Subject: Last-resort ventilators for our crisis stock

Hello,

We look after the medical equipment of a group of regional hospitals. When the ventilators run out, staff squeeze resuscitation bags by hand for hours. We need an emergency ventilator that squeezes the bag for them. We would take about 30 a year and fit them out ward by ward.

It must work with the adult 1500 ml bag that we stock: 133 mm across and 198 mm long, with a 26 mm neck and a 32 mm inlet on one axis. Pressed to 40 mbar, this bag pushes back with 78 N. Airway joints follow ISO 5356-1.

Staff set the tidal volume (up to 700 ml), the rate (up to 25 breaths a minute, breathing out twice as long as in) and the pressure limit (up to 40 mbar), with gloves on, and must see the settings. Whatever fails, the airway must stay below 50 mbar. If power or control fails, an alarm must sound for at least three minutes, and a nurse must be able to carry on by hand with the same bag, without tools. There must be a stop control that a passing trolley can't trip.

It stands on a trolley shelf: at most 350 mm wide, 400 deep and 250 high with everything that moves, not counting filter, patient tube and leads. One person carries it, so keep it under 4.5 kg. It is wiped with alcohol disinfectant after each patient, and drips must not collect inside.

We provide 24 V from a medical desk supply, of which it may use 45 W, and 12 V from a small plug-in supply as a reserve for the controls. Both connect by screw-locked M8 plugs to IEC 61076-2-104. Our own people write the firmware.

We are aiming at 1,500 euros a unit, and have no budget for tooling that 30 a year can't carry.

Regards,
Clinical Engineering

# The design

## What the bag asks of the machine

- **Force:** 78 N at 40 mbar. If the airway is blocked and pressure reaches 45 mbar, this becomes 78 × 45/40 = 88 N.
- **Stroke:** I estimate 48 mm of pressing for 450 ml and 77 mm for 770 ml. With 20 mm of clearance above the bag, the presser travels about 97 mm.
- **Time:** 25 breaths a minute at 1:2 leaves 60/25/3 = 0.8 s to breathe in.
- **Failure:** the drive must never lock, or the nurse can't get at the bag.

## Squeezing 97 mm under a 250 mm ceiling

The bag lies front to back in a tray 139 mm wide, and its top is 131 mm above the shelf.

| Choice | Taken | Alternative | Why it loses |
|---|---|---|---|
| Pressing | lever from the side, paddle above the bag | straight ram above the bag | the presser rests at 151 mm and travels about 91 mm for 700 ml; its rod then reaches 242 mm, before any guide or frame |
| Driving the lever | crank, with a roller in a slot of the lever | gears straight onto the pivot | 16 N m from a 1 N m motor needs at least 16:1; in one module 1 stage with 17 teeth that is a 272 mm wheel, and more stages cost money and turn back harder |
| Crank to lever | slot | connecting link | one more piece and a second pin joint |
| Frame | printed | injection moulded | a 15,000 euro mould adds 500 euros to each unit of the first year |

The paddle's middle is 207 mm from the pivot. The lever swings 27 degrees, which gives 207 × 0.47 = 97 mm. At its highest it stands 220 mm above the shelf.

## Torque: where the crank helps

The crank's radius is 14 mm and its axis lies 55.8 mm from the pivot. Over the range used, the lever therefore turns at most 14/(14 + 55.8) = 0.20 degrees per degree of crank, and only about 0.08 at the deepest point.

- Lever: 78 N × 0.207 m = 16.1 N m.
- Crank, at the worst ratio: 16.1 × 0.20 = 3.2 N m, or about 3.4 with friction.
- Available: 1.0 N m running × 75/17 × 0.95 = 4.2 N m.
- Blocked airway at 45 mbar: about 3.8 N m.

The margins are 1.23 and 1.1. That is thin for a stepper, and its running torque has to be confirmed on the motor bought. A longer motor on the same NEMA 23 flange is the remedy.

At 200 rpm the crank turns 272 degrees a second. The deepest breath takes 133 degrees, so 0.49 s, which leaves 0.31 s for ramps. The crank stops 20 degrees short of dead centre, so that the bag can push it back.

The stepper has an encoder and a closed-loop driver, because volume is derived from stroke and lost steps must be noticed. A cam on the gear's hub presses the home switch when the lever is up.

## Gears that filament can't carry

With a blocked airway the teeth see 3.8 N m / 37.5 mm = 101 N, an estimated 26 MPa at their roots. That is too much for printed teeth. The gear is hobbed from acetal and the pinion from nylon, and they run together with PTFE grease. Whether the nylon, on a warm motor shaft, bears the 23 MPa of the hardest normal breath again and again isn't shown yet; it has to be worked out from its fatigue limit at that heat. Their 46 mm centre distance is set by boring the motor's seat and the rear bearing's seat in one set-up.

Teeth that meet with 101 N would crush a finger, so a printed cover stands over gear and pinion. Bearing block and motor plate close its front and rear. Its largest opening, for the home switch's leads, is 10 mm high, too low for a 12 mm test finger.

## Holding a lifting shaft down on plastic

The slot pushes the crank pin up with up to 18.2 N m / 0.059 m = 308 N. The load on it overhangs the front bearing by 28.5 mm, and the bearings are 40.5 mm apart. The front one therefore lifts with 308 × 69/40.5 = 525 N, and the gear adds about 20 N.

Screws clamping plastic alone would slacken as it creeps. Two steel sleeves therefore pass through the deck into the bearing block and are screwed hard against steel barrel nuts. Disc springs draw the prints together with 2 × 660 N. If the prints creep by 0.35 mm, 2 × 480 N remain, still 1.8 times the lift.

## Air and pressure

A printed adapter joins patient valve and filter on ISO cones and taps the pressure. A silicone hose runs to a bulkhead union in the wall between tray and bay, which takes any pull, and a second hose runs on to the sensor. The bag is ordered with a 45 mbar pop-off valve, and as a stock bag may lack it, the adapter has one of its own. Glue doesn't hold on its acetal, so it is pressed into a bored seat; 50 mbar pushes on it with only 0.7 N. So the limit depends neither on electronics nor on the bag. Against a blocked airway the deepest breath sends 0.77 l / 0.49 s = 1.6 l/s through it on average. Its 11.6 mm bore then adds about 1.3 mbar; a 6.6 mm bore, as in the bag's valve, would add 13 and pass the 50 mbar.

The bag's neck takes the patient valve on a 15 mm cone. With a 22 mm one the valve could be fitted backwards and leave the patient without air. The valve's tip measures 15.47 − 10/40 = 15.22 mm, and wedges 11 mm deep in a neck that is 15.47 mm wide at its mouth.

## When power or control fails

There is no brake. If friction at the crank reaches 0.6 N m, lifting the paddle from its deepest place takes 0.6/0.08/0.207 = 36 N by hand.

A relay feeds the driver only while the controller's heartbeat lasts. A 1.5 F capacitor feeds the 8 mA buzzer; three minutes cost it only 0.008 A × 180 s / 1.5 F = 0.96 V. Either supply runs the controller.

The stop button's 30 mm head sits inside a 56 × 37 mm well, 1 mm below the side wall's face.

## Thirty a year: pieces and processes

No piece needs a mould. PETG withstands alcohol wipes better than many printed plastics and suits the large frame. ASA takes more heat beside the motor.

| Pieces | Material | Process and what it asks |
|---|---|---|
| Base with tray and pivot cheeks | PETG | printed on its underside; pivot and locating holes reamed |
| Lever, bearing block | PETG | printed solid, layers in the plane of the load; seats reamed or bored |
| Console, covers, neck clamp, display straps, keeper washer | PETG | printed; brass inserts wherever screws enter plastic |
| Motor plate | ASA | printed, seats bored together |
| Adapter | resin | printed, cones turned, relief valve's seat bored |
| Gear / pinion | acetal / PA6 | milled / turned, broached, hobbed |
| Pivot pin | acetal | turned |
| Crankshaft | stainless 303 | hexagon bar, turned, seats ground |
| Crank | aluminium 7075 | milled |
| Crank-pin sleeve, dowel sleeves, barrel nuts | stainless 303 | turned; nuts sawn and milled |
| Backing strips, pressure plate, nut plate | stainless 304 | laser-cut |
| Pinion collar | free-cutting steel | turned, tapped |
| Controller board | FR4 | etched, soldered |

Motor, driver, 20 × 4 display, potentiometers, knobs, sensor, relay, switches, bearings, bag and the remaining airway are bought.

## Leads, drips and access

Driver, relay and controller sit under the deck or in the console, and no cable crosses the lever or crank. Motor, encoder and switch leads pass a pierced rubber grommet. The board's five sockets have different numbers of ways, so plugs can't be swapped. The tray has two drains, and slots in their covers drain bay and console.

Motor plate, gears, shaft and bearing block are assembled on the bench and lowered onto the deck as one unit. Hold-downs and most screws follow from below, then console, bag, lever, crank pin and the gears' cover. The controller, hoses and driver come last. Slack lets the console's cover come 60 mm down and the bay's cover 55 mm, both still wired. Volume is then calibrated on a test lung.

## Check against the brief

| Target | Verdict |
|---|---|
| 30 a year | met: no moulds |
| Bag fits | met: 133 mm in a 139 mm tray, 198 mm between walls 214 mm apart, saddles for 26 and 32 mm; the floor, 62 mm below their axis, presses a round bag in by 4.5 mm, and its top stands as much higher than drawn; the volume's calibration must include both |
| 78 N at 40 mbar | to be tested on the motor bought; calculated margin 1.23, before the driver's current is lowered to keep within 45 W |
| 700 ml | to be tested; estimate 770 ml |
| 25 breaths a minute, 1:2 | to be tested; 0.49 s plus ramps in 0.8 s |
| Below 50 mbar | to be tested; the adapter's own valve is set to 45, whatever the bag has, and the mean flow of a blocked breath adds about 1.3; if this valve sticks, only the controller's limit still keeps it below 50, as the bag's own valve is too narrow, so a way to check it before each use has to be settled before release |
| Settings with gloves, visible | display met, four lines; 19 mm knobs with 6 mm gaps to be tested with gloves |
| Alarm for three minutes | to be tested; about four expected |
| Carrying on by hand | missed without tools until the neck clamp is changed; effort to be tested, about 36 N to lift, and more with the longer motor, which turns harder without current; whether the bag still pushes the crank back must be tried with it; the raised paddle leaves a hand at most 20 mm above the bag, and the neck clamp's screws need a key, so thumb screws must replace them to free the bag; whether it then comes out under the paddle must be tried |
| Stop safe from knocks | met against flat surfaces, head 1 mm below the wall's face; corners to be tested |
| 350 × 400 × 250 mm | met: 339 × 346 × 220, with the adapter standing out 24 mm on the left |
| 4.5 kg | to be tested; estimate 4.0 with nylon prints, and PETG is denser; the crank's guard and the longer motor add to it, and all three may use up the 0.5 left; the tray must then be printed with less infill |
| Alcohol wipes, no pooling | to be tested; tray, bay and console have drains; the console's lid has 14 slots, as the 0.3 mm gap round it could hold drips back |
| ISO 5356-1 cones | 22 and 15 mm cones to be tested with gauges; missed on any stock bag whose neck has another cone than the valve's 15 mm, until it gets the neck ordered here |
| 24 V, 45 W; 12 V reserve; M8 plugs | plugs met; reserve to be tested by running the controls on 12 V alone; power missed, since the driver alone may draw 1.9 A, or 46 W, at its peak; its current must be set lower until all loads together stay within 45 W, and the longer, heavier motor make up the torque; which motor does so at that current has to be worked out |
| 1,500 euros | not costed; printing, one gear stage and a bought driver and display serve it, but all pieces and the assembly must be priced before release |

Dangers I don't accept:

- The crank and the lever's slot run open, without a guard, and the lever comes down to 14 mm above the deck, so keeping fingers out is missed there. How a guard can let the lever swing its 27 degrees and still leave no gap for a finger has to be worked out. The guard, the longer motor and the clamp's thumb screws aren't in the model below; all three hold up its release.
- There is no flow sensor, so a leak isn't seen as lost volume. I therefore ask of the firmware that it sounds the alarm when a breath builds too little pressure; which leaks that catches has to be tested on the test lung.

A trade-off I accept:

- PETG can't be steam-sterilised.

design.py (build123d, millimetres) builds the pieces and their assembly, and ends with product, the parts list, where each made piece names the folder of its shop programs. Its other words: bodies: what moves as one, the first standing still; joins: how the copies of a body hold; joints: a tree, each at 0 in the pose drawn; holds_by: the pair that keeps a setting, or hand, or load; flexible: thin and springy; loops: pins that close a linkage; couples: gears, screws, belts and cables; followers: pushed along until they touch; cables: drawn only; order: each copy with the way it comes from, and how far; show: about six seconds of the product at work; along: threaded on before the wire is fixed; tube: a soft hose that may be pinched shut; bends: pressed aside as the other moves; in_place: wound, tied or threaded where it sits; yearly: how many are made in a year; spec: the ratings, loads, sizes and flows of such a product; drives: what moves each axis; tools: tool points with their payload. Part 1 of 4:

FILE: design.py
"""Emergency ventilator: a stepper, a spur stage and a crank swing a slotted lever, whose paddle squeezes a resuscitation bag."""

import math

from build123d import *


# Places are measured from the base's front left bottom corner: x to the right, y to the rear, z up.

# ---- Base
BASE_W, BASE_D, BASE_R = 314, 234, 10
DECK_Z, DECK_T = 60, 10  # thickness
WALL_Z, WALL_T = 67, 10  # the tray's front and rear walls
WALL_END, WALL_RAMP = 170, 14  # where they run down to the deck
TRAY_X0, TRAY_X1, FLOOR_T = 15, 154, 5
RIM_R, DECK_R, TROUGH_R = 8, 14, 25  # left rim, the deck's edge, and the floor under it
FOOT_D, FOOT_H = 12, 2
BAY_X0, BAY_X1, BAY_Y0, BAY_Y1, BAY_R = 160, 308, 8, 226, 6  # room under the deck
RIB_T, RIB_Z, RIB_YS = 6, 44, (50, 96, 130, 164)
WINDOW_X, WINDOW_Z, WINDOW_W, WINDOW_H = 222, 22, 84, 26  # way for hose and leads into the console
VENT_W, VENT_H, VENT_PITCH, VENT_COUNT, VENT_X, VENT_Y, VENT_Z = 3, 24, 8, 6, 188, 158, 26  # in the rear and the right wall
HOSE_X, HOSE_Z, HOSE_HOLE = 135, 18, 9
UNION_X, UNION_Y, UNION_NICHE, UNION_PAD = 162, 27, 18, 20  # a bulkhead union leads the pressure line into the bay and takes any pull on it
UNION_THREAD, UNION_THREAD_L, UNION_FLATS, UNION_HEX = 8, 7.5, 11, 3
DRAINS, DRAIN_D = [(115, 70), (115, 165)], 8  # in the tray's floor
LOOM_X, LOOM_Y = 209, 194  # the drive's leads go through the deck here, in the pierced skin of a blind grommet
LOOM_LEADS = [(2.5, 2.5, 6), (-4, 0, 5), (-0.5, -5, 1.3), (2.5, -4.5, 1.3)]  # motor, encoder and home switch: place in the skin, diameter
GROMMET_HOLE, GROMMET_BORE, GROMMET_D, GROMMET_T, GROMMET_LIP, GROMMET_SKIN = 20, 15, 25, 1.5, 2, 0.8
PANEL_T, PANEL_Z = 3, 28  # fuse and glands sit in pockets of the rear wall
CORD_X, SUPPLY_X, FUSE_X = 222, 251, 279
STOP_X, STOP_Y, STOP_Z = 286, 44, 28  # the stop button sits in the right wall, a hand's breadth from the knobs
WELL_L, WELL_H = 56, 37  # a well guards its head against knocks, and has room for two fingers to twist it free
KEY_X, KEY_Y, KEY_Z = 312, 96, 25  # the button that silences the alarm lies flush behind it
CORD_GLAND, SUPPLY_GLAND = (12, 15, 22, 5.5), (16, 19, 25, 9)  # thread, across flats, height, bore
STRIP_W, STRIP_T = 16, 3  # steel strips spread the motor plate's screws under the deck
PRY_AT, PRY_D, PRY_DEEP = (201.5, 143), 4.5, 4  # a blade lifts the bearing block here

# ---- Covers under the bay and the console
COVER_T, BAY_COVER_T, COVER_GAP, BOSS_D, BOSS_H = 3, 6, 0.3, 10, 10
BAY_SCREWS = [(BAY_X0 + 4.5, 42), (296, BAY_Y0 + 4.5), *[(x, y) for x in (BAY_X0 + 4.5, BAY_X1 - 4.5) for y in (117, 200)]]
BAY_FEET = [(290, 22), (290, 217), (290, 100), (178, 100)]
TRAY_FEET = [(16, 16), (16, 218), (146, 16), (146, 218), (83, 115)]
DRIVER_X, DRIVER_Y, DRIVER_Z = 212, 112, BAY_COVER_T
SUMP_AT, SUMP_L, SUMP_COUNT = (268, 112), 28, 13  # slots beside the driver drain the bay
DRIVER_L, DRIVER_W, DRIVER_H, DRIVER_PITCH, DRIVER_FLANGE = 118, 75.5, 34, 112, 2
DRIVER_PLUGS = [(-36, 24), (-8, 24), (28, 32)]  # signal, encoder, motor and supply: place along the side, length
DRIVER_PLUG_OUT, DRIVER_PLUG_Z = 10, 14
RELAY_X, RELAY_Y, RELAY_CASE, RELAY_SOCKET = 202, 188, (26, 23, 15.5), (22, 25, 17)  # an ISO 7588-3 micro relay lies in its socket behind the driver
RELAY_BLADES, RELAY_BLADE_L, RELAY_BLADE_T = [(-7, 0, 6.3), (1, 0, 6.3), (7, -4.5, 4.8), (7, 4.5, 4.8)], 11, 0.8  # 30, 87, 86 and 85: place and width
RELAY_TAB_AT, RELAY_TAB_W, RELAY_TAB_T, RELAY_RIB = (11, 18.5), 12, 2.5, 2  # a screw holds the socket's tab, and a rib keeps it from turning

# ---- Lever pivot
PIVOT_X, PIVOT_Z, CHEEK_R, CHEEKS_W, CHEEK_GAP, BRIDGE_Z = 289, 89, 25, 55, 17.6, 66
LEVER_Y, LEVER_T = 114.5, 15
PIVOT_D, PIVOT_PLAY, PIVOT_HEAD, PIVOT_HEAD_H, PIVOT_HEAD_R, PIVOT_TAIL = 16, 0.15, 25, 3, 2.5, 4
PIVOT_GRIP, PIVOT_GRIP_L = 0.09, 6  # a short press seat under the head keeps the pin from turning
BUSH_D, BUSH_L, BUSH_FLANGE, BUSH_FLANGE_T = 18, 6, 24, 1  # a flanged plain bush in each side of the lever
PIVOT_CLIP = dict(t=1, lug=3.7, b=2.2, hole=1.7, wide=3.4, groove=15.2, gap=3.3)  # DIN 471 16 x 1
SHAFT_CLIP = dict(t=0.8, lug=3.2, b=1.5, hole=1.2, wide=2.4, groove=7.6, gap=1.8)  # DIN 471 8 x 0.8
CLIP_PLAY, PIVOT_END_PLAY = 0.1, 0.5
LEAD_IN, EDGE = 0.5, 0.3  # chamfers on shaft ends and seats, and on small bores
SEAT_GRIP, DOWEL_GRIP = 0.08, 0.03  # interference of bearings, bushes and dowels in their plastic seats; shoulders trap them

# ---- Lever, about its pivot, with the slot along -x
HUB_R = 17.5
LEVER_BACK = [(-20, 16.5), (-37, 18), (-60, 23.5), (-83, 32), (-106, 40), (-128, 42.5), (-152, 41), (-174, 36.5), (-195, 26), (-211, 9), (-226, -13), (-244, -32)]
LEVER_BELLY = [(-21, -17.5), (-45, -19.5), (-71, -21), (-91, -18), (-112, -8), (-128, -4), (-142, -6.5), (-155, -15.5), (-162, -28), (-162, -46)]
LEVER_WINDOWS = [[(-203, -8.5), (-171, -9.5), (-171.5, 17)], [(-153.5, 15), (-153, 5), (-142.5, 5.5)], [(-138.5, 27), (-107, 1), (-93, 20.5)]]  # centres of their corners
LEVER_WINDOW_R = 5
SLOT_NEAR, SLOT_FAR, SLOT_W, SLOT_CORNER = 38.5, 78, 14.3, 4.5
PADDLE_AT, PADDLE_R, PADDLE_T, PADDLE_W, PADDLE_EDGE = (-191, 33.5), 85, 8, 98, 3.5  # an arc about that point
PADDLE_FROM, PADDLE_ARC = 225, 79
FLARE_R = 25  # blend from the lever's sides into the paddle

# ---- Crank and gears
AXLE_X, AXLE_Z = 236.5, 108
CRANK_R, CRANK_ANGLE = 14, 11  # as drawn the pin stands that far above the level
CRANK_RANGE = (-75, 90)  # from the deepest breath to the home switch; it ends 20 degrees short of dead centre, so that the bag can always turn the freed crank back
BREATH = (58, -20)  # the crank's stroke for 450 ml: from just clear of the bag to about 48 mm into it
CRANK_Y, CRANK_T, CRANK_HUB, CRANK_EYE, CRANK_BOSS = 123, 9, 24, 16, 16
CRANK_THREAD = 6
SLEEVE_D, SLEEVE_BORE, SLEEVE_L, SLEEVE_SUNK = 10, 6.2, 21, 1.5  # a counterbore in the crank locates it
ROLLER_D, ROLLER_L, ROLLER_PLAY = 14, 16, 0.04  # an oil-soaked sintered bush
KEEPER_D, KEEPER_T, KEEPER_BORE = 26.5, 3.2, 10.4
MODULE, GEAR_TEETH, PINION_TEETH, BACKLASH, PRESSURE_ANGLE = 1, 75, 17, 0.15, 20  # the backlash comes off the gear's teeth; nylon runs on acetal, with PTFE grease
SHIFT = 0.3  # the pinion's profile is shifted out by so many modules and the gear's in, which makes their roots equally strong
GEAR_Y, GEAR_W, GEAR_HUB, GEAR_HUB_L = 158.5, 11, 24, 8  # hub
CAM_R, CAM_NOSE, CAM_DWELL = 14.9, 6, 45  # lobe on the hub; it keeps the home switch pressed past the lever's highest place
PINION_W, PINION_HUB, PINION_HUB_L, PINION_PLAY = 12, 12, 7, 0.05  # hub
COLLAR_D, COLLAR_THREAD = 18, 3  # a steel ring round that hub carries the set screw
MESH_ANGLE = -12  # from the crankshaft to the motor
AXLE_HEX, HEX_PLAY, HEX_MOUTH = 14, 0.1, 17
FRONT_BEARING, REAR_BEARING = (12, 28, 8, 17.1), (8, 22, 7, 12.5)  # 6001 and 608: bore, outside, width, inner ring
AXLE_NECKS, AXLE_NECK_L, AXLE_TAIL = (13.8, 11), 2, 2.5  # shoulders for the inner rings
CROSS_PIN_D, CROSS_PIN_L = 3, 24

# ---- Bearing block and motor plate
BLOCK_Y, BLOCK_T, BLOCK_R = 133, 15, 22.5
BLOCK_SUNK, BLOCK_MOUTH, BLOCK_BORE = 6, 28.5, 20  # the bearing lies deep in the block, right over the two screws that hold it down
BUTTRESS_T, BUTTRESS_H, BUTTRESS_R, BUTTRESS_ROOT_R = 9, 20, 13, 18  # behind the block; it narrows to a boss round the shaft
EAR_X0, EAR_Y0, EAR_Y1, EAR_H, EAR_SCREW = 202.5, 137, 152, 10, (208.5, 143)  # the block's foot
EAR_BLEND, EAR_SPOT = 3, 10.6  # its root, and the washer's seat
# A breath lifts the block with 470 N at most. Two sleeves dowel it to the deck, each screwed hard against a barrel nut inside it, steel on steel.
# Disc springs on their flanges draw block and deck together with 2 x 660 N, and with 2 x 480 N if the prints come out or creep 0.35 thinner.
BLOCK_PITCH, BLOCK_SCREW_Y = 24, 144.5
BARREL_D, BARREL_L, BARREL_Z, BARREL_PLAY, BARREL_THREAD = 13, 22, 78, 0.3, 5
BARREL_SEAT, BARREL_SEAT_D, BARREL_SLOT = 3, 10.4, 1.5  # the sleeve's flat seat, from the nut's axis; a screwdriver turns it downward
LIMITER_D, LIMITER_PLAY, LIMITER_BORE, LIMITER_FLANGE, LIMITER_FLANGE_T = 10, 0.03, 5.3, 14, 3  # the sleeves, in reamed holes
DISC_D, DISC_BORE, DISC_T, DISC_FREE, DISC_FITTED, DISC_COUNT = 20, 10.2, 0.8, 1.35, 1, 3  # DIN 2093 B 20, stacked in series
SPREADER_L, SPREADER_W, SPREADER_HOLE = 58, 22, 10.5  # a steel plate spreads their force under the deck
PLATE_Y, PLATE_T, PLATE_X0, PLATE_X1, PLATE_TOP, PLATE_CORNER = 178, 5, 218, 315, 129.5, 20
PLATE_BOSS_D, PLATE_LIP, PLATE_BORE = 30, 2, 18  # seat of the rear bearing
SOLE_T, SOLE_D, SOLE_X0, GUSSET_X, GUSSET_T, GUSSET_H = 5.5, 36, 225, 243.5, 4, 23
SOLE_SCREW_X, SOLE_PITCH, SOLE_SCREW_YS = 238, 48, (190, 212)
SOLE_DOWELS, DOWEL_D, DOWEL_L, DOWEL_SUNK, DOWEL_PLAY = [(253, 201), (298, 201)], 4, 10, 6.5, 0.03
SWITCH_X, SWITCH_Z, SWITCH_SUNK = AXLE_X - 6.3, AXLE_Z - 29.3, 0.9  # home switch behind the gear
SWITCH_SET, SWITCH_RECESS = 1, (5.4, 0.8)  # it is set so far up or down, by two screws from behind; room for their washers
NUT_PLATE_W, NUT_PLATE_T, NUT_PLATE_THREAD = 6, 2, 2
GUARD_X0, GUARD_X1, GUARD_Y0, GUARD_Y1, GUARD_TOP, GUARD_T = 193, 315, 152.5, 177.5, 152, 3  # a fixed cover keeps fingers out of the gears
GUARD_TAB, GUARD_SCREWS, GUARD_LEADS = 15, [(185.5, 158.5), (185.5, 171.5)], 10  # its foot, and the height of the opening for the home switch's leads

# ---- NEMA 23 stepper with an encoder under its rear cover
MOTOR_S, MOTOR_PITCH, MOTOR_HOLE, MOTOR_PILOT, MOTOR_PILOT_H = 56.4, 47.14, 5.1, 38.1, 1.6
MOTOR_FLANGE, MOTOR_FRONT, MOTOR_STACK, MOTOR_REAR, MOTOR_COVER = 5, 10, 27, 11, 11
MOTOR_NOTCH, MOTOR_NOTCH_R = 9.7, 5
MOTOR_GROOVE_W, MOTOR_GROOVE_DEEP, MOTOR_GROOVE_PITCH = 2, 0.3, 24  # two along each side of the stack
MOTOR_SHAFT, MOTOR_SHAFT_L, MOTOR_FLAT, MOTOR_FLAT_L, MOTOR_TURN = 8, 25, 7, 20, 8
MOTOR_TORQUE, MOTOR_RUNNING, MOTOR_RPM, MESH_EFFICIENCY = 1.2, 1.0, 200, 0.95  # N m, holding and running

# ---- Console
CONSOLE_X, CONSOLE_W, CONSOLE_D, CONSOLE_TOP, CONSOLE_LIP, CONSOLE_R = 147.5, 149.5, 80, 30, 10, 10
CONSOLE_T = 3
FACE_ANGLE = 45
DISPLAY_AT, DISPLAY_CUT, DISPLAY_SUNK = (56, 35), (98.4, 40.3), 7.4  # across the face and up it; the board's depth under it
DISPLAY_POST, DISPLAY_SCREW_SUNK = 7, 1.8
STRAP_W, STRAP_T = 7.5, 4  # behind the display, with the inserts for its screws
KNOB_X, KNOB_FIRST, KNOB_PITCH, KNOB_LIFT = 121.5, 10, 25, 1.6
PAD_X, PAD_T = 114.5, 1.5  # the face is thicker round the potentiometers
KNOB_TURNS, KNOB_SWEEP = (110, 4, -10), 150  # pressure limit, rate, volume: as set, and to each side of the middle
CONSOLE_SCREWS = [(x, z) for x in (174, 276) for z in (12, 27)]  # x and z on the base's front wall
CONSOLE_COVER_SCREWS = [(x, y) for x in (7.5, CONSOLE_W - 7.5) for y in (-7.5, -44)]
CONSOLE_FEET = [(22, -66), (CONSOLE_W - 22, -66)]
SOUND_AT, SOUND_COUNT = (-25, 27), 4  # the alarm sounds through slots in the right wall, beside the buzzer
CONSOLE_DRAINS = (2, 7)  # slots in the console's cover, across and deep

# ---- Controller board on the console's cover
BOARD_AT, BOARD_W, BOARD_D, BOARD_T, BOARD_R = (222, -37, 7), 120, 48, 1.6, 2
BOARD_HOLES, BOARD_HOLE = [(x, y) for x in (-56, 56) for y in (-20, 20)], 3.2
SENSOR_AT, SENSOR_D, SENSOR_H, SENSOR_EARS, SENSOR_LEADS_Y, SENSOR_NOSE = (-44, 7.5), 17.5, 8, 29, -13, 13  # the controller's USB plug passes in front of it
SENSOR_PITCH, SENSOR_HOLE, SENSOR_EAR_T = 23.1, 4, 3
SENSOR_BARB = 4.9
SOCKET_Y, SOCKETS = 19.5, {"display": -29, "home": -16, "driver": 10, "supply": 28, "knobs": 42.5}  # the hose passes between the second and the third
SOCKET_WAYS = {"home": 2, "supply": 3, "display": 4, "knobs": 5, "driver": 8}  # no plug fits another's socket
XH_PITCH, XH_END, XH_DEEP, XH_HIGH, XH_WALL, XH_FLOOR, XH_MATED = 2.5, 2.45, 5.75, 7, 0.8, 2, 9.8  # JST XH

# ---- Bag and its clamp
BAG_X, NECK_D = 83, 26  # its axis lies level with the walls' top
CLAMP_L, CLAMP_H, CLAMP_R, CLAMP_PLAY, CLAMP_PITCH, CLAMP_BLEND = 70, 7.5, 20, 0.4, 60, 2
LINER_W, LINER_T, LINER_SQUEEZE, LINER_GROOVE = 5, 4, 0.8, 6.4  # the clamp's feet seat on the wall, and a silicone strip grips the neck
BAG_ROWS = [(23, 25, 25, 25), (26, 35, 35, 34), (31, 45, 44, 43), (39, 53, 52, 51), (50, 58, 60, 57), (64, 61, 66, 60), (80, 63, 68, 61), (97, 64, 69, 62), (114, 64, 69, 62), (131, 64, 69, 62),
            (148, 63, 68, 61), (164, 62, 65, 60), (179, 59, 60, 58), (192, 54, 54, 54), (203, 46, 46, 46), (210, 36, 36, 36), (215, 25, 25, 25)]  # y, reach to the left and to the right, half height
BAG_WALL, BAG_MOUTH, BAG_ENDS, BAG_CUFF, BAG_SEAM = 2.5, 56, (20, 218), 8, 0.5
BAG_DENT_EASE, BAG_DENT_ROUND = 55, 14  # how the dent fades beyond the paddle, and rounds into the sides
INLET_D, INLET_END = 32, 240
RELIEF_R, RELIEF_ANGLE, RELIEF_D, RELIEF_L, RELIEF_SPIGOT = 21.5, 25, 10, 15, 8  # the bag's pop-off valve stands beside its inlet
RING_Y, RING_WIRE, RING_LOOP, RING_LEG, RING_TURN = 23, 2, 6.5, 12, -22
NECK_END, NECK_BORE, NECK_IN, NECK_GRIP = -11, 15.47, 11, 0.025  # ISO 5356-1, 15 mm: the patient valve wedges so far into the neck's cone of 1 in 40, and so tight

# ---- Airway, on one axis along x
AIR_Y = -43.5
CONE_D, CONE_GAUGE, CONE_L, TAPER = 22.37, 15, 21, 1 / 40  # ISO 5356-1, 22 mm: this diameter at a socket's mouth and so far from a cone's tip; length of both
CONE_IN = 16  # pushed home by hand, a cone wedges 1 past its gauge plane
EXHALE_D, EXHALE_GAUGE, EXHALE_TAPER, CUFF_SOCKET = 30.9, 14, 1 / 20, 15.47  # ISO 5356-1, 30 and 15 mm
VALVE_R, VALVE_CAP_R, VALVE_RING_R, VALVE_WALL, VALVE_SEAM = 21.5, 23.5, 24.5, 2, 9
VALVE_XS = (-41, -21.5, -15, -10, 10)  # from the inlet: cone's shoulder, ring, diaphragm, ring's end, cap's end
EXHALE_X, EXHALE_NECK, EXHALE_FROM, EXHALE_TO = -30, 22, 26, 45
ADAPTER_X, ADAPTER_D, ADAPTER_COLLAR, ADAPTER_BORE = 37, 28, 22.5, 16
TAP_AT, TAP_ANGLE, TAP_BOSS, TAP_ROOT = 25.5, 20, 7, 14.5
POPOFF_AT, POPOFF_D, POPOFF_SPIGOT, POPOFF_ROOT = 33.5, 17, 13, 16  # the adapter's own relief valve, opposite the tap
BARB_D, BARB_STEM, BARB_TIP, BARB_BORE, BARB_L, BARB_NOSE = 5.5, 4.5, 3.2, 2, 8, 4
HOSE_D, HOSE_BORE, HOSE_SWELL = 6.5, 3.5, 7.8  # thick-walled against kinks; it swells over a barb
HOSE_WAY = [(17, -55, 30), (27, -55, 21), (71, -52, 7), (111, -37, 11), (128, -18, 16)]
HOSE_LOOP = [(192, 33, 18), (204, 46, 18), (222, 51, 18), (237, 38, 19), (233, 19, 20), (221, 5, 20), (216, -14, 17), (211, -25, 13.5)]  # slack in the bay lets the console's cover come 60 down with its board
FILTER_X, FILTER_R, FILTER_RIM_R, FILTER_STEP, FILTER_SOCKET, FILTER_WALL = -7.5, 31, 33.3, 0.6, 25, 1.5
FILTER_XS = (25, 28.5, 34, 38, 53)  # from its mouth: socket's end, rim, the rim's step, seam, body's end
LUER_R, LUER_D, LUER_CAP_D, LUER_CAP_L, LUER_FROM = 20.5, 5.5, 10, 11, 12.5
MOUNT_X, MOUNT_D, MOUNT_L, MOUNT_WINGS, MOUNT_SCALLOP = -67.5, 25, 21.5, 35, 20
TUBE_D, TUBE_WALL, TUBE_RIB, TUBE_PITCH = 15, 0.8, 1.8, 7
TUBE_RUN, TUBE_BEND_R, TUBE_BEND, TUBE_TAIL, TUBE_DROOP, CUFF_D, CUFF_L = 22, 16, 63, 24, 10, 18, 22

JACK_D, JACK_L, JACK_THREAD, JACK_REACH, JACK_CUP, JACK_PIN_R = 10, 35, 8, 6.5, 5.6, 1.7  # IEC 61076-2-104
SUPPLY_D, SUPPLY_PINS, SUPPLY_AWAY = 9, 4, (27, 6, -16.5)  # over its spiral wrap
SUPPLY_WAY = [(271, 304, 30), (292, 348, 34), (310, 399, 42), (326, 440, 49), (344, 467, 46), (362, 483, 34), (381, 493, 21.4)]
CORD_D, CORD_PINS, CORD_AWAY = 4.5, 3, (-0.6, 0.8, 0)
CORD_WAY = [(246, 298, 16), (260, 330, 4), (250, 352, 3), (228, 365, 4), (182, 377, 3), (130, 386, 3), (102, 406, 3), (69, 448, 8), (38, 485, 18), (11, 501, 25), (-15, 480, 25), (-47, 428, 15), (-68, 389, 4), (-85, 376, 3),
            (-105, 402, 3), (-150, 460, 3), (-172, 490, JACK_D / 2)]

# ---- 20 x 4 display with its I2C backpack
LCD_W = 98  # width of the board
LCD_H = 60  # height of the board
LCD_PCB = 1.6  # thickness of the board
LCD_HX = 93  # screw holes, apart along x
LCD_HY = 55  # screw holes, apart along y
LCD_HOLE = 3  # screw hole
LCD_BEZEL_W = 96.8  # metal frame, width
LCD_BEZEL_H = 39.5  # metal frame, height
LCD_FRONT = 7.6  # metal frame's face over the board
LCD_VIEW_W = 77  # viewing area, width
LCD_VIEW_H = 25.2  # viewing area, height
LCD_COLS = 20  # characters in a line (1: one field of dots)
LCD_LINES = 4  # lines (1: one field of dots)
LCD_CELL_W = 2.95  # width of a character, or of the field of dots
LCD_CELL_H = 4.75  # height of a character, or of the field of dots
LCD_STEP_X = 3.55  # character to character
LCD_STEP_Y = 5.35  # line to line
LCD_PINS = 16  # holes in the pin row, 2.54 apart
LCD_PIN_X = -39.0  # pin 1, from the middle
LCD_PIN_Y = 27.5  # pin row, from the middle
LCD_BACK = 10.5  # depth behind the board's front face
LCD_BEAD = (90, 2, 33)  # two beads pressed into the frame: length, width, apart
LCD_DIMPLE = (1.5, 93, 35.5)  # and a dimple in each corner: diameter, apart along x and y
LCD_VIEW_R = 1  # corners of the viewing area
LCD_SOCKET = (-37.5, 19.8, -5.7)  # an upright JST XH header is soldered into the backpack's I2C holes

# ---- Potentiometers, 16 mm
POT_D = 16.5  # body diameter
POT_DEPTH = 8.5  # body depth behind the panel
POT_BUSH = 7  # bush thread, major diameter
POT_BUSH_L = 7  # bush length from the panel's back
POT_SHAFT = 6  # shaft diameter
POT_LEN = 15  # shaft's end from the panel's back
POT_FLAT, POT_FLAT_L = 4.5, 7  # flat on a D shaft: thickness left, length
POT_NUT = 10  # nut across flats
POT_TAB_Y = 7.8  # locating tab, from the shaft's axis along x
POT_LUG = 5  # lug spacing
POT_REACH = 17.5  # lug ends from the shaft's axis

# ---- Knobs
KNOB_D = 19  # diameter
KNOB_H = 16  # height
KNOB_SHAFT = 6  # shaft diameter
KNOB_DEPTH = 13  # how far the shaft enters, from the underside
KNOB_NUT = 14  # diameter of the hollow that covers the shaft's nut
KNOB_NUT_H = 2.5  # depth of that hollow
KNOB_SCREW = 3  # set screw's thread diameter
KNOB_KEY = 1.5  # hexagon key for the set screw
KNOB_SCREW_Z = 6.0  # height of the set screw over the underside
KNOB_TEETH = 48  # grooves of the knurl
KNOB_RING_Z, KNOB_RING_R = 14, 0.2  # a fine groove runs round above it

# ---- Stop button and fuse holder
STOP_D = 16  # threaded body in the hole
STOP_COLLAR = 20  # collar diameter
STOP_COLLAR_H = 5  # collar height
STOP_HEAD = 30  # mushroom head diameter
STOP_HEAD_H = 14  # head height
STOP_RISE = 27  # head's top above the panel, without a key
STOP_TRAVEL = 4  # travel to the latch
STOP_PANEL = 2  # panel that the fixing ring is drawn for
STOP_MAX_PANEL = 3.5  # thickest panel
STOP_NUT = 20  # fixing ring diameter
STOP_NUT_H = 4  # fixing ring height
STOP_DEEP = 28  # depth behind the panel's front, without solder tabs
STOP_BLOCK_W = 8.8  # width of one contact block
STOP_BLOCK_L = 17.8  # length of the contact blocks
STOP_BLOCKS = 2  # contact blocks side by side
STOP_TERM_W = 2.8  # solder tab's width (0: screw terminals)
STOP_TERM_T = 0.5  # solder tab's thickness
STOP_TERM_L = 6  # solder tab's length
FUSE_THREAD, FUSE_DEEP, FUSE_COLLAR = 12, 26, 15

# ---- Silence button
KEY_BARREL = 12  # barrel thread, major diameter
KEY_HEAD, KEY_HEAD_H = 14, 1.5  # head's diameter and height
KEY_BUTTON, KEY_BUTTON_H = 9, 2.8  # button's diameter and height
KEY_RAISE = 0.3  # how far the button stands above the head
KEY_TRAVEL = 1.5  # button travel
KEY_THREAD_L = 12  # threaded length behind the panel's front
KEY_DEPTH = 18  # depth behind the panel's front, without the tabs
KEY_TAB_PITCH, KEY_TAB_L = 5, 5  # solder tabs: apart, length
KEY_NUT, KEY_NUT_H = 14, 3  # nut across flats, height
KEY_PANEL = 2  # panel that the nut is drawn for

# ---- Home switch
SWITCH_HX = -8.6  # lever's hinge along x
SWITCH_HY = 7.6  # lever's hinge above the mounting holes
SWITCH_REACH = 16  # lever's length from its hinge
SWITCH_LIFT = 12.5  # lever's slope at rest
SWITCH_WIDE = 3.6  # lever width
SWITCH_ROLLER = 4.8  # roller diameter, 0 for a plain lever
SWITCH_RISE = 3.4  # roller's axis above the lever
SWITCH_L = 19.8  # case length
SWITCH_H = 10.2  # case height
SWITCH_T = 6.4  # case thickness
SWITCH_BELOW = 2.9  # mounting holes above the case's foot
SWITCH_PITCH = 9.5  # between the mounting holes
SWITCH_HOLE = 2.35  # mounting hole
SWITCH_PX = -2.5  # plunger from the middle, along x
SWITCH_PD = 2  # plunger diameter
SWITCH_TX = [-8, 0.8, 8]  # terminals along x
SWITCH_TERM_W = 3.2  # terminal width
SWITCH_TERM_L = 6.4  # terminal length
SWITCH_TERM_T = 0.5  # terminal thickness
SWITCH_EYE = 1.6  # hole in the terminal, 0 for none

# ---- Worked out from the sizes
UP = (Align.CENTER, Align.CENTER, Align.MIN)
DOWN = (Align.CENTER, Align.CENTER, Align.MAX)
CLEARANCE = {2: 2.4, 2.5: 2.9, 3: 3.4, 4: 4.5, 5: 5.5}  # screw holes; a heat-set insert's hole is its thread + 1


def polar(r, angle, centre=(0, 0)):
    return centre[0] + r * math.cos(math.radians(angle)), centre[1] + r * math.sin(math.radians(angle))


RATIO = GEAR_TEETH / PINION_TEETH
MOTOR_X, MOTOR_Z = polar(MODULE * (GEAR_TEETH + PINION_TEETH) / 2, MESH_ANGLE, (AXLE_X, AXLE_Z))
MOTOR_Y = PLATE_Y + PLATE_T
PANEL_Y = BAY_Y1 + PANEL_T
BLOCK_SCREWS = [(AXLE_X + i * BLOCK_PITCH / 2, BLOCK_SCREW_Y) for i in (-1, 1)]
SOLE_SCREWS = [(SOLE_SCREW_X + x, y) for x in (0, SOLE_PITCH) for y in SOLE_SCREW_YS]
STRIP_Z = DECK_Z - DECK_T - STRIP_T
LIMITER_Z = STRIP_Z - DISC_COUNT * DISC_FITTED  # where its flange bears on the springs
LIMITER_L, LIMITER_SINK = BARREL_Z - BARREL_SEAT - LIMITER_Z, 2.24 * BARREL_THREAD
RELAY_SCREW = (RELAY_X + RELAY_TAB_AT[0], RELAY_Y + RELAY_TAB_AT[1])
HOSE_BEND_R = UNION_X - UNION_HEX - BARB_L - HOSE_X
RELIEF_X, RELIEF_Z = polar(RELIEF_R, RELIEF_ANGLE)
ADAPTER_L = ADAPTER_X - FILTER_X + CONE_IN
MOTOR_CORNERS = [(i * MOTOR_PITCH / 2, k * MOTOR_PITCH / 2) for i in (-1, 1) for k in (-1, 1)]
ROLLER_X, ROLLER_Z = polar(CRANK_R, 180 - CRANK_ANGLE, (AXLE_X, AXLE_Z))
LEVER_ANGLE = math.degrees(math.atan2(ROLLER_Z - PIVOT_Z, PIVOT_X - ROLLER_X))
PADDLE_X, PADDLE_Z = polar(math.hypot(*PADDLE_AT), math.degrees(math.atan2(PADDLE_AT[1], PADDLE_AT[0])) - LEVER_ANGLE, (PIVOT_X, PIVOT_Z))
PUSH_X, PUSH_Z = polar(PADDLE_R + PADDLE_T / 2, PADDLE_FROM + PADDLE_ARC / 2 - LEVER_ANGLE, (PADDLE_X, PADDLE_Z))
CRANK_LEAN = math.degrees(math.asin((CRANK_HUB - CRANK_EYE) / 2 / CRANK_R))  # of its straight sides
CAM_ANGLE = CRANK_ANGLE + CRANK_RANGE[1] - 90  # this side of the gear's hub looks down at the switch when the lever is up
CAM_LEAN = math.degrees(math.asin((GEAR_HUB / 2 - CAM_NOSE) / (CAM_R - CAM_NOSE)))  # of the lobe's flanks
CHEEKS_Y = LEVER_Y - CHEEKS_W / 2
FRONT_BEARING_Y, REAR_BEARING_Y = BLOCK_Y + BLOCK_SUNK, PLATE_Y + PLATE_LIP
CRANK_BOSS_H = FRONT_BEARING_Y - CRANK_Y - CRANK_T
FRONT_SEAT, REAR_SEAT = FRONT_BEARING[1] - SEAT_GRIP, REAR_BEARING[1] - SEAT_GRIP
PILOT_SEAT = MOTOR_PILOT + 0.05
PINION_PILOT = 2 * MOTOR_FLAT - MOTOR_SHAFT  # the largest drill inside the D bore
LINER_R = NECK_D / 2 + LINER_T - LINER_SQUEEZE
AXLE_STEPS = (FRONT_BEARING_Y + FRONT_BEARING[2] - CRANK_Y, REAR_BEARING_Y - CRANK_Y)  # its two shoulders, from the crank's end
AXLE_GROOVE = AXLE_STEPS[1] + REAR_BEARING[2]
AXLE_L = AXLE_GROOVE + SHAFT_CLIP["t"] + CLIP_PLAY + AXLE_TAIL
CROSS_PINS = (CRANK_T / 2, GEAR_Y + GEAR_W + GEAR_HUB_L / 2 - CRANK_Y)
PIVOT_GROOVE = CHEEKS_W + PIVOT_END_PLAY
PIVOT_L = CHEEKS_W + PIVOT_TAIL
KNOB_PLACES = [(KNOB_X, KNOB_FIRST + k * KNOB_PITCH) for k in range(3)]
DISPLAY_SCREWS = [(DISPLAY_AT[0] + i * LCD_HX / 2, DISPLAY_AT[1] + k * LCD_HY / 2) for i in (-1, 1) for k in (-1, 1)]
DRIVER_SCREWS = [(DRIVER_X + i * 12, DRIVER_Y + k * DRIVER_PITCH / 2) for i in (-2, 2) for k in (-1, 1)]
BOARD_SCREWS = [(BOARD_AT[0] + x, BOARD_AT[1] + y) for x, y in BOARD_HOLES]
SENSOR_HOLES = [(SENSOR_AT[0], SENSOR_AT[1] + i * SENSOR_PITCH / 2) for i in (-1, 1)]
FACE = Plane((0, -CONSOLE_D, CONSOLE_LIP), (1, 0, 0), (0, -math.sin(math.radians(FACE_ANGLE)), math.cos(math.radians(FACE_ANGLE))))  # the console's sloping face
TAP_WAY = Vector(0, -math.sin(math.radians(TAP_ANGLE)), -math.cos(math.radians(TAP_ANGLE)))
SENSOR_PLACE = Vector(BOARD_AT) + Vector(*SENSOR_AT, BOARD_T)


def across(y):
    """A plane seen from the front, at y: sketches on it are in x and z, and grow to the front."""
    return Plane.XZ.offset(-y)


def lying(x, y, z):
    """A place whose z points to the rear."""
    return Location(Plane((x, y, z), (1, 0, 0), (0, 1, 0)))


def countersunk(thread):
    """Hole for an ISO 10642 screw, at the places that are set."""
    CounterSinkHole(CLEARANCE[thread] / 2, 1.12 * thread + 0.05, counter_sink_angle=90)


# ================================================================ Printed frame


def make_base():
    post = DECK_Z - DECK_T - BAY_COVER_T  # from the bay's cover up to the deck
    with BuildPart() as base:
        with BuildSketch(across(0)) as section:  # tray and deck
            Polygon((0, 0), (BASE_W, 0), (BASE_W, DECK_Z), (TRAY_X1, DECK_Z), (TRAY_X1, FLOOR_T), (TRAY_X0, FLOOR_T), (TRAY_X0, WALL_Z), (0, WALL_Z), align=None)
            for corner, radius in (((TRAY_X1, DECK_Z), DECK_R), ((TRAY_X1, FLOOR_T), TROUGH_R), ((TRAY_X0, WALL_Z), RIM_R), ((TRAY_X0, FLOOR_T), 3)):
                fillet(section.vertices().sort_by_distance((*corner, 0))[0], radius)
        extrude(amount=-BASE_D)
        with BuildSketch(across(0), across(BASE_D - WALL_T)):  # end walls
            with BuildLine():
                top = Polyline((WALL_END, DECK_Z), (WALL_END, 0), (0, 0), (0, WALL_Z), (WALL_END - WALL_RAMP, WALL_Z))
                TangentArc(top @ 1, top @ 0, tangent=(1, 0))
            make_face()
        extrude(amount=WALL_T, dir=(0, 1, 0))
        with BuildSketch():
            RectangleRounded(BASE_W, BASE_D, BASE_R, align=Align.MIN)
        extrude(amount=WALL_Z, mode=Mode.INTERSECT)

        with BuildSketch(across(CHEEKS_Y)):  # the two cheeks of the pivot
            with Locations((PIVOT_X, PIVOT_Z)):
                Circle(CHEEK_R)
                Rectangle(2 * CHEEK_R, PIVOT_Z - DECK_Z, align=(Align.CENTER, Align.MAX))
        extrude(amount=-CHEEKS_W)
        with Locations((PIVOT_X, LEVER_Y, BRIDGE_Z)):
            Box(3 * CHEEK_R, CHEEK_GAP, 3 * CHEEK_R, align=UP, mode=Mode.SUBTRACT)
        with Locations(lying(PIVOT_X, LEVER_Y, PIVOT_Z)):
            Cylinder(PIVOT_D / 2, CHEEKS_W, mode=Mode.SUBTRACT)
        chamfer(base.edges().filter_by(GeomType.CIRCLE).filter_by(lambda e: abs(e.radius - PIVOT_D / 2) < 1e-3 and abs(e.arc_center.X - PIVOT_X) < 1e-3), LEAD_IN)

        with BuildSketch():  # the bay
            with Locations((BAY_X0, BAY_Y0)):
                RectangleRounded(BAY_X1 - BAY_X0, BAY_Y1 - BAY_Y0, BAY_R, align=Align.MIN)
        extrude(amount=DECK_Z - DECK_T, mode=Mode.SUBTRACT)
        with BuildSketch(Plane.XY.offset(RIB_Z)):  # ribs under the deck
            with Locations(*[((BAY_X0 + BAY_X1) / 2, y) for y in RIB_YS]):
                Rectangle(BAY_X1 - BAY_X0, RIB_T)
            with Locations((AXLE_X, RIB_YS[0])):
                Rectangle(RIB_T, RIB_YS[-2] - RIB_YS[0], align=(Align.CENTER, Align.MIN))
        extrude(amount=DECK_Z - DECK_T - RIB_Z)
        with Locations((STOP_X - PANEL_T, BAY_Y0, BAY_COVER_T)):  # housing of the stop button
            Box(BAY_X1 - STOP_X + PANEL_T, STOP_Y + WELL_L / 2 + PANEL_T - BAY_Y0, post, align=Align.MIN)
        with Locations(*[(x, y, BAY_COVER_T) for x, y in BAY_SCREWS]):  # posts for the cover
            Box(BOSS_D, BOSS_D, post, align=UP)
            Cylinder(2, 8, align=UP, mode=Mode.SUBTRACT)
        with BuildSketch(Plane.YZ.offset(STOP_X)):  # the stop button's well
            with Locations((STOP_Y, STOP_Z)):
                SlotOverall(WELL_L, WELL_H)
        extrude(amount=BASE_W - STOP_X, mode=Mode.SUBTRACT)
        chamfer(base.faces().sort_by(Axis.X)[-1].inner_wires()[0].edges(), 2 * LEAD_IN)
        with Locations(Location((STOP_X, STOP_Y, STOP_Z), (0, 90, 0))):
            Hole(STOP_D / 2 + 0.25, PANEL_T)
        with Locations(Location((BASE_W, KEY_Y, KEY_Z), (0, 90, 0))):  # the silence button's seat
            CounterBoreHole(KEY_BARREL / 2 + 0.2, KEY_HEAD / 2 + 1, BASE_W - KEY_X, BASE_W - BAY_X1)

        with Locations(lying(BAG_X, 0, WALL_Z)):  # saddles for the bag's neck and inlet
            Cylinder(NECK_D / 2, WALL_T, align=UP, mode=Mode.SUBTRACT)
        with Locations(lying(BAG_X, BASE_D, WALL_Z)):
            Cylinder(INLET_D / 2, WALL_T, align=DOWN, mode=Mode.SUBTRACT)
        with Locations(*[(BAG_X + i * CLAMP_PITCH / 2, WALL_T / 2, WALL_Z) for i in (-1, 1)]):
            Cylinder(3, 11, align=DOWN, mode=Mode.SUBTRACT)
        with Locations(lying(HOSE_X, 0, HOSE_Z)):
            Cylinder(HOSE_HOLE / 2, WALL_T + 4, align=UP, mode=Mode.SUBTRACT)
        with Locations((BAY_X0, UNION_Y, BAY_COVER_T)):  # the hose union's seat; a hexagon keeps it from turning
            Box(UNION_X + PANEL_T - BAY_X0, UNION_PAD, post, align=(Align.MIN, Align.CENTER, Align.MIN))
        with Locations(Location((HOSE_X, UNION_Y, HOSE_Z), (0, -90, 0))):
            CounterBoreHole(UNION_THREAD / 2 + 0.25, UNION_NICHE / 2, UNION_X - UNION_HEX - HOSE_X, UNION_X + PANEL_T - HOSE_X)
        with BuildSketch(Plane.YZ.offset(UNION_X)):
            with Locations((UNION_Y, HOSE_Z)):
                RegularPolygon(UNION_FLATS / 2 + 0.25, 6, major_radius=False)
        extrude(amount=-UNION_HEX, mode=Mode.SUBTRACT)
        with Locations(*DRAINS):
            Cylinder(DRAIN_D / 2, FLOOR_T, align=UP, mode=Mode.SUBTRACT)

        with BuildSketch(across(0)):  # front wall, behind the console
            with Locations((WINDOW_X, WINDOW_Z)):
                RectangleRounded(WINDOW_W, WINDOW_H, 5)
            with Locations(*CONSOLE_SCREWS):
                Circle(CLEARANCE[4] / 2)
        extrude(amount=-BAY_Y0, mode=Mode.SUBTRACT)
        with BuildSketch(across(BASE_D)):  # rear wall
            for x, d in ((CORD_X, CORD_GLAND[0]), (SUPPLY_X, SUPPLY_GLAND[0]), (FUSE_X, FUSE_THREAD)):
                with Locations((x, PANEL_Z)):
                    Circle(d / 2 + 0.25)
            with Locations((VENT_X, VENT_Z)):
                with GridLocations(VENT_PITCH, 0, VENT_COUNT, 1):
                    SlotOverall(VENT_H, VENT_W, rotation=90)
        extrude(amount=BASE_D - BAY_Y1, mode=Mode.SUBTRACT)
        with BuildSketch(across(BASE_D)):  # its pockets; the hexagons keep the glands from turning
            with Locations((FUSE_X, PANEL_Z)):
                Circle(FUSE_COLLAR / 2 + 1.5)
            for x, (_, flats, *_) in ((CORD_X, CORD_GLAND), (SUPPLY_X, SUPPLY_GLAND)):
                with Locations((x, PANEL_Z)):
                    RegularPolygon(flats / 2 + 0.35, 6, major_radius=False)
        extrude(amount=BASE_D - PANEL_Y, mode=Mode.SUBTRACT)
        with BuildSketch(Plane.YZ.offset(BAY_X1)):  # vents in the right wall
            with Locations((VENT_Y, VENT_Z)):
                with GridLocations(VENT_PITCH, 0, VENT_COUNT, 1):
                    SlotOverall(VENT_H, VENT_W, rotation=90)
        extrude(amount=BASE_W - BAY_X1, mode=Mode.SUBTRACT)
        with BuildSketch(Plane.XY.offset(DECK_Z)):  # deck
            with Locations(*SOLE_SCREWS):
                Circle(CLEARANCE[4] / 2)
        extrude(amount=-DECK_T, mode=Mode.SUBTRACT)
        with Locations(Location((LOOM_X, LOOM_Y, DECK_Z - DECK_T), (180, 0, 0))):  # thinned from below to the grommet's groove
            CounterBoreHole(GROMMET_HOLE / 2, GROMMET_D / 2 + 1.5, DECK_T - GROMMET_T, DECK_T)
        with Locations((*PRY_AT, DECK_Z)):
            Hole(PRY_D / 2, PRY_DEEP)
        with Locations((*EAR_SCREW, DECK_Z)):
            Hole(3, DECK_T)
        with Locations(*[(x, y, DECK_Z) for x, y in GUARD_SCREWS]):
            Hole(2.5, 8)
        with Locations(*[Location((x, y, DECK_Z - DECK_T), (180, 0, 0)) for x, y in BLOCK_SCREWS]):
            CounterSinkHole(LIMITER_D / 2, LIMITER_D / 2 + EDGE, DECK_T, 90)
        with Locations(*[(x, y, DECK_Z) for x, y in SOLE_DOWELS]):
            CounterSinkHole((DOWEL_D - DOWEL_GRIP) / 2, DOWEL_D / 2 + EDGE, DOWEL_SUNK, 90)
    return base.part


def make_bay_cover():  # about the bay's front left corner
    here = lambda places, z: [(x - BAY_X0, y - BAY_Y0, z) for x, y in places]
    with BuildPart() as cover:
        with BuildSketch():
            with Locations((COVER_GAP, COVER_GAP)):
                RectangleRounded(BAY_X1 - BAY_X0 - 2 * COVER_GAP, BAY_Y1 - BAY_Y0 - 2 * COVER_GAP, BAY_R, align=Align.MIN)
            with Locations(*here([SUMP_AT], 0)):
                with GridLocations(0, VENT_PITCH, 1, SUMP_COUNT):
                    SlotOverall(SUMP_L, VENT_W, mode=Mode.SUBTRACT)
        extrude(amount=BAY_COVER_T)
        chamfer(cover.faces().sort_by(Axis.Z)[-1].outer_wire().edges(), LEAD_IN)
        with Locations(*here(DRIVER_SCREWS, DRIVER_Z)):
            Hole(2)
        with Locations(*here([RELAY_SCREW], BAY_COVER_T)):
            Hole(2.5)
        with Locations(*here([(RELAY_X, RELAY_Y - RELAY_SOCKET[1] / 2 - COVER_GAP)], BAY_COVER_T)):
            Box(RELAY_SOCKET[0], RELAY_RIB, RELAY_RIB, align=(Align.MIN, Align.MAX, Align.MIN))
        with Locations(*[Location(place, (180, 0, 0)) for place in here(BAY_SCREWS, 0)]):
            countersunk(3)
    return cover.part

def make_console():  # about its rear left bottom corner
    inner_lip = CONSOLE_LIP + CONSOLE_T * (1 - math.sqrt(2))
    with BuildPart() as console:
        with BuildSketch(Plane.YZ) as outside:
            Polygon((0, 0), (0, DECK_Z), (-CONSOLE_TOP, DECK_Z), (-CONSOLE_D, CONSOLE_LIP), (-CONSOLE_D, 0), align=None)
            fillet(outside.vertices().sort_by_distance((-CONSOLE_TOP, DECK_Z, 0))[0], CONSOLE_R)
        extrude(amount=CONSOLE_W)
        with BuildSketch(Plane.YZ.offset(CONSOLE_T)):
            Polygon((-CONSOLE_T, 0), (-CONSOLE_T, DECK_Z - CONSOLE_T), (-CONSOLE_D + DECK_Z - CONSOLE_T - inner_lip + CONSOLE_T, DECK_Z - CONSOLE_T), (CONSOLE_T - CONSOLE_D, inner_lip), (CONSOLE_T - CONSOLE_D, 0), align=None)
        extrude(amount=CONSOLE_W - 2 * CONSOLE_T, mode=Mode.SUBTRACT)

        with BuildSketch(FACE.offset(-CONSOLE_T)):  # bears a hand on the knobs
            with Locations((PAD_X, 0)):
                Rectangle(CONSOLE_W - CONSOLE_T - PAD_X, 2 * KNOB_PLACES[1][1], align=Align.MIN)
            with Locations(*KNOB_PLACES):
                Circle(POT_D / 2 + 0.4, mode=Mode.SUBTRACT)
        extrude(amount=-PAD_T)
        with BuildSketch(FACE.offset(-1)):  # posts for the display
            with Locations(*DISPLAY_SCREWS):
                Circle(DISPLAY_POST / 2)
        extrude(amount=1 - DISPLAY_SUNK)
        with BuildSketch(FACE):
            with Locations(DISPLAY_AT):
                Rectangle(*DISPLAY_CUT)
            with Locations(*KNOB_PLACES):
                Circle(POT_BUSH / 2 + 0.2)
        extrude(amount=-CONSOLE_T - 0.5, mode=Mode.SUBTRACT)
        with Locations(FACE):
            with Locations(*DISPLAY_SCREWS):
                CounterBoreHole(CLEARANCE[2.5] / 2, 2.6, DISPLAY_SCREW_SUNK, DISPLAY_SUNK)
        with BuildSketch(FACE.offset(-CONSOLE_T - PAD_T)):  # the potentiometers' tabs lock in these
            with Locations(*[(x, y + POT_TAB_Y) for x, y in KNOB_PLACES]):
                Circle(1.6)
        extrude(amount=PAD_T + 1.7, mode=Mode.SUBTRACT)

        with Locations(*[lying(x - CONSOLE_X, 0, z) for x, z in CONSOLE_SCREWS]):  # bosses for the screws from the bay
            Cylinder(BOSS_D / 2 + 0.5, BOSS_H + 2, align=DOWN)
            Cylinder(2.5, BOSS_H, align=DOWN, mode=Mode.SUBTRACT)
        with BuildSketch(across(0)):
            with Locations((WINDOW_X - CONSOLE_X, WINDOW_Z)):
                RectangleRounded(WINDOW_W, WINDOW_H, 5)
        extrude(amount=CONSOLE_T, mode=Mode.SUBTRACT)
        with BuildSketch(Plane.YZ.offset(CONSOLE_W)):
            with Locations(SOUND_AT):
                with GridLocations(VENT_PITCH, 0, SOUND_COUNT, 1):
                    SlotOverall(VENT_H, VENT_W, rotation=90)
        extrude(amount=-CONSOLE_T, mode=Mode.SUBTRACT)
        with Locations(*[(x, y, COVER_T) for x, y in CONSOLE_COVER_SCREWS]):  # bosses for the cover
            Box(BOSS_D, BOSS_D, BOSS_H, align=UP)
            Cylinder(2, 8, align=UP, mode=Mode.SUBTRACT)
    return console.part


def make_console_cover():  # about the console's corner
    inset = CONSOLE_T + COVER_GAP
    with BuildPart() as cover:
        with BuildSketch():
            with Locations((CONSOLE_W / 2, -CONSOLE_D / 2)):
                RectangleRounded(CONSOLE_W - 2 * inset, CONSOLE_D - 2 * inset, 1)
                with GridLocations(1.4 * SUMP_L, VENT_PITCH, *CONSOLE_DRAINS):
                    SlotOverall(SUMP_L, VENT_W, mode=Mode.SUBTRACT)
        extrude(amount=COVER_T)
        chamfer(cover.faces().sort_by(Axis.Z)[-1].outer_wire().edges(), LEAD_IN)
        with Locations(*[(x - CONSOLE_X, y, BOARD_AT[2]) for x, y in BOARD_SCREWS]):
            Cylinder(4, BOARD_AT[2], align=DOWN)
            Hole(2, BOARD_AT[2])
        with Locations(*[Location((x, y, 0), (180, 0, 0)) for x, y in CONSOLE_COVER_SCREWS]):
            countersunk(3)
    return cover.part


def make_gear_cover():  # about the base's corner; it is lowered over the gears
    width, depth, height = GUARD_X1 - GUARD_X0, GUARD_Y1 - GUARD_Y0, GUARD_TOP - DECK_Z
    left, right, edge = GUARD_X0 + GUARD_T, GUARD_X1 - GUARD_T, PLATE_X0 + 1
    with BuildPart() as cover:
        with Locations((GUARD_X0, GUARD_Y0, DECK_Z)):
            Box(width, depth, height, align=Align.MIN)
        fillet(cover.edges().group_by(Axis.Z)[-1], 2)
        with Locations((left, GUARD_Y0 + GUARD_T, DECK_Z)):
            Box(width - 2 * GUARD_T, depth - 2 * GUARD_T, height - GUARD_T, align=Align.MIN, mode=Mode.SUBTRACT)
        with BuildSketch(across(GUARD_Y0)):  # the bearing block closes the front
            with Locations((AXLE_X, AXLE_Z)):
                Circle(BLOCK_R + 1)
                Rectangle(2 * BLOCK_R + 2, AXLE_Z - DECK_Z, align=(Align.CENTER, Align.MAX))
        extrude(amount=-GUARD_T, mode=Mode.SUBTRACT)
        with BuildSketch(across(GUARD_Y1)):  # the motor plate closes the rear
            Polygon((left, DECK_Z), (right, DECK_Z), (right, PLATE_TOP), (AXLE_X - 3.5, PLATE_TOP), (edge, AXLE_Z + 4), (edge, DECK_Z + GUARD_LEADS), (left, DECK_Z + GUARD_LEADS), align=None)
        extrude(amount=GUARD_T, mode=Mode.SUBTRACT)
        with Locations((GUARD_X0, GUARD_Y0, DECK_Z)):
            Box(GUARD_TAB, depth, GUARD_T, align=(Align.MAX, Align.MIN, Align.MIN))
        with Locations(*[(x, y, DECK_Z + GUARD_T) for x, y in GUARD_SCREWS]):
            Hole(CLEARANCE[4] / 2, GUARD_T)
    return cover.part


def make_display_strap():  # the display's board bears on z = 0
    with BuildPart() as strap:
        with BuildSketch():
            SlotCenterToCenter(LCD_HY, STRAP_W, rotation=90)
        extrude(amount=-STRAP_T)
        with GridLocations(0, LCD_HY, 1, 2):
            Hole(1.75)
    return strap.part


def make_neck_clamp():  # about the neck's axis
    with BuildPart() as clamp:
        with BuildSketch():
            SlotOverall(CLAMP_L, WALL_T)
        extrude(amount=CLAMP_H)
        with BuildSketch(Plane.XZ):
            Circle(CLAMP_R)
            Rectangle(CLAMP_L, CLAMP_L, align=(Align.CENTER, Align.MAX), mode=Mode.SUBTRACT)
        extrude(amount=WALL_T / 2, both=True)
        fillet(clamp.edges().filter_by(Axis.Y).filter_by_position(Axis.Z, CLAMP_H - 1, CLAMP_H + 1), CLAMP_BLEND)
        Cylinder((NECK_D + CLAMP_PLAY) / 2, WALL_T, rotation=(90, 0, 0), mode=Mode.SUBTRACT)
        Cylinder(LINER_R, LINER_GROOVE, rotation=(90, 0, 0), mode=Mode.SUBTRACT)
        with GridLocations(CLAMP_PITCH, 0, 2, 1):
            Hole(CLEARANCE[5] / 2)
    return clamp.part


def make_clamp_liner():  # at its free thickness
    with BuildPart() as liner:
        with BuildSketch(Plane.XZ):
            Circle(LINER_R)
            Circle(LINER_R - LINER_T, mode=Mode.SUBTRACT)
            with Locations((0, 1)):
                Rectangle(CLAMP_L, CLAMP_L, align=(Align.CENTER, Align.MAX), mode=Mode.SUBTRACT)
        extrude(amount=LINER_W / 2, both=True)
    return liner.part


def flat_bar(length, width, pitch, hole):
    """A steel strip with round ends and two holes."""
    with BuildPart() as bar:
        with BuildSketch():
            SlotOverall(length, width)
            with GridLocations(pitch, 0, 2, 1):
                Circle(hole / 2, mode=Mode.SUBTRACT)
        extrude(amount=STRIP_T)
    return bar.part


def make_backing_strip():
    return flat_bar(SOLE_PITCH + STRIP_W, STRIP_W, SOLE_PITCH, CLEARANCE[4])


def make_pressure_plate():
    return flat_bar(SPREADER_L, SPREADER_W, BLOCK_PITCH, SPREADER_HOLE)


# ================================================================ Lever and drive, each drawn as seen from the front, z toward the viewer


def make_lever():
    face = PADDLE_R - PADDLE_T / 2  # the paddle's hollow side
    round_paddle = Plane((*PADDLE_AT, 0), (*polar(1, PADDLE_FROM), 0), (*polar(1, PADDLE_FROM - 90), 0))
    with BuildPart() as web:  # the lever's thickness, with its blend into the paddle
        with BuildSketch(round_paddle) as blend:
            with BuildLine():
                foot = LEVER_T / 2 + FLARE_R
                Polyline((face - FLARE_R, LEVER_T / 2), (face - FLARE_R, -LEVER_T / 2))
                TangentArc((face - FLARE_R, -LEVER_T / 2), (face, -foot), tangent=(1, 0))
                Polyline((face, -foot), (PADDLE_R + 1, -foot), (PADDLE_R + 1, foot), (face, foot))
                TangentArc((face - FLARE_R, LEVER_T / 2), (face, foot), tangent=(1, 0))
            make_face()
        revolve(axis=Axis((*PADDLE_AT, 0), (0, 0, 1)), revolution_arc=PADDLE_ARC)
        with Locations((HUB_R + 1, 0)):
            Box(300, 120, LEVER_T, align=(Align.MAX, Align.CENTER, Align.CENTER))
    with BuildPart() as paddle:
        with BuildSketch():
            SlotArc(CenterArc(PADDLE_AT, PADDLE_R, PADDLE_FROM, PADDLE_ARC, mode=Mode.PRIVATE), PADDLE_T)
        extrude(amount=PADDLE_W / 2, both=True)
        fillet(paddle.faces().filter_by(Axis.Z).edges(), PADDLE_EDGE)
    with BuildPart() as lever:
        with BuildSketch():
            with BuildLine():
                back = Spline((0, HUB_R), *LEVER_BACK)
                belly = Spline((0, -HUB_R), *LEVER_BELLY)
                ThreePointArc(back @ 0, (HUB_R, 0), belly @ 0)
                RadiusArc(belly @ 1, back @ 1, PADDLE_R)
            make_face()
        extrude(amount=PADDLE_W / 2, both=True)
        add(web.part, mode=Mode.INTERSECT)
        add(paddle.part)
        for corners in LEVER_WINDOWS:
            with BuildSketch():
                Polygon(*corners, align=None)
                offset(amount=LEVER_WINDOW_R)
            extrude(amount=LEVER_T, both=True, mode=Mode.SUBTRACT)
        with BuildSketch():
            Circle(BUSH_D / 2)
            with Locations((-(SLOT_NEAR + SLOT_FAR) / 2, 0)):
                SlotCenterToCenter(SLOT_FAR - SLOT_NEAR, SLOT_W)
            with Locations((-SLOT_NEAR, 0)):  # its near end is squarer
                RectangleRounded(SLOT_W, SLOT_W, SLOT_CORNER)
        extrude(amount=LEVER_T, both=True, mode=Mode.SUBTRACT)
        chamfer(lever.edges().filter_by(GeomType.CIRCLE).filter_by(lambda e: abs(e.radius - BUSH_D / 2) < 1e-3), LEAD_IN)
    return lever.part


def turned(*profile):
    """Revolves a half section of (radius, z) about z."""
    with BuildSketch(Plane.XZ) as half:
        Polygon(*profile, align=None)
    revolve(half.sketch, Axis.Z)


def make_pivot_pin():  # the head stands on z = 0
    r, groove = (PIVOT_D - PIVOT_PLAY) / 2, PIVOT_CLIP["groove"] / 2
    seat, groove_end = (PIVOT_D + PIVOT_GRIP) / 2, PIVOT_GROOVE + PIVOT_CLIP["t"] + CLIP_PLAY
    with BuildPart() as pin:
        turned((0, -PIVOT_L), (r - LEAD_IN, -PIVOT_L), (r, LEAD_IN - PIVOT_L), (r, -groove_end), (groove, -groove_end), (groove, -PIVOT_GROOVE), (r, -PIVOT_GROOVE),
               (r, -PIVOT_GRIP_L - 1), (seat, -PIVOT_GRIP_L), (seat, 0), (PIVOT_HEAD / 2, 0), (PIVOT_HEAD / 2, PIVOT_HEAD_H), (0, PIVOT_HEAD_H))
        fillet(pin.edges().group_by(Axis.Z)[-1], PIVOT_HEAD_R)
    return pin.part


def spur_outline(teeth, start, shift, backlash=0.0):
    """Involute teeth, one of them centred at the angle start."""
    pitch = MODULE * teeth / 2
    base, root, tip = pitch * math.cos(math.radians(PRESSURE_ANGLE)), pitch + (shift - 1.25) * MODULE, pitch + (shift + 1) * MODULE
    thicker = 2 * shift * MODULE * math.tan(math.radians(PRESSURE_ANGLE)) - backlash
    involute = lambda r: math.degrees(math.sqrt(r * r - base * base) / base - math.acos(base / r)) if r > base else 0
    half = lambda r: 90 / teeth + math.degrees(thicker / 2 / pitch) + involute(pitch) - involute(r)
    low = max(base, root)
    radii = [low + (tip - low) * (k / 4) ** 1.5 for k in range(5)]
    with BuildSketch() as wheel:
        with BuildLine():
            for k in range(teeth):
                middle = start + 360 * k / teeth
                for side in (-1, 1):
                    Spline(*[polar(r, middle + side * half(r)) for r in radii])
                    if root < base:
                        Line(polar(root, middle + side * half(root)), polar(base, middle + side * half(root)))
                CenterArc((0, 0), tip, middle - half(tip), 2 * half(tip))
                CenterArc((0, 0), root, middle + half(root), 360 / teeth - 2 * half(root))
        make_face()
    return wheel.sketch
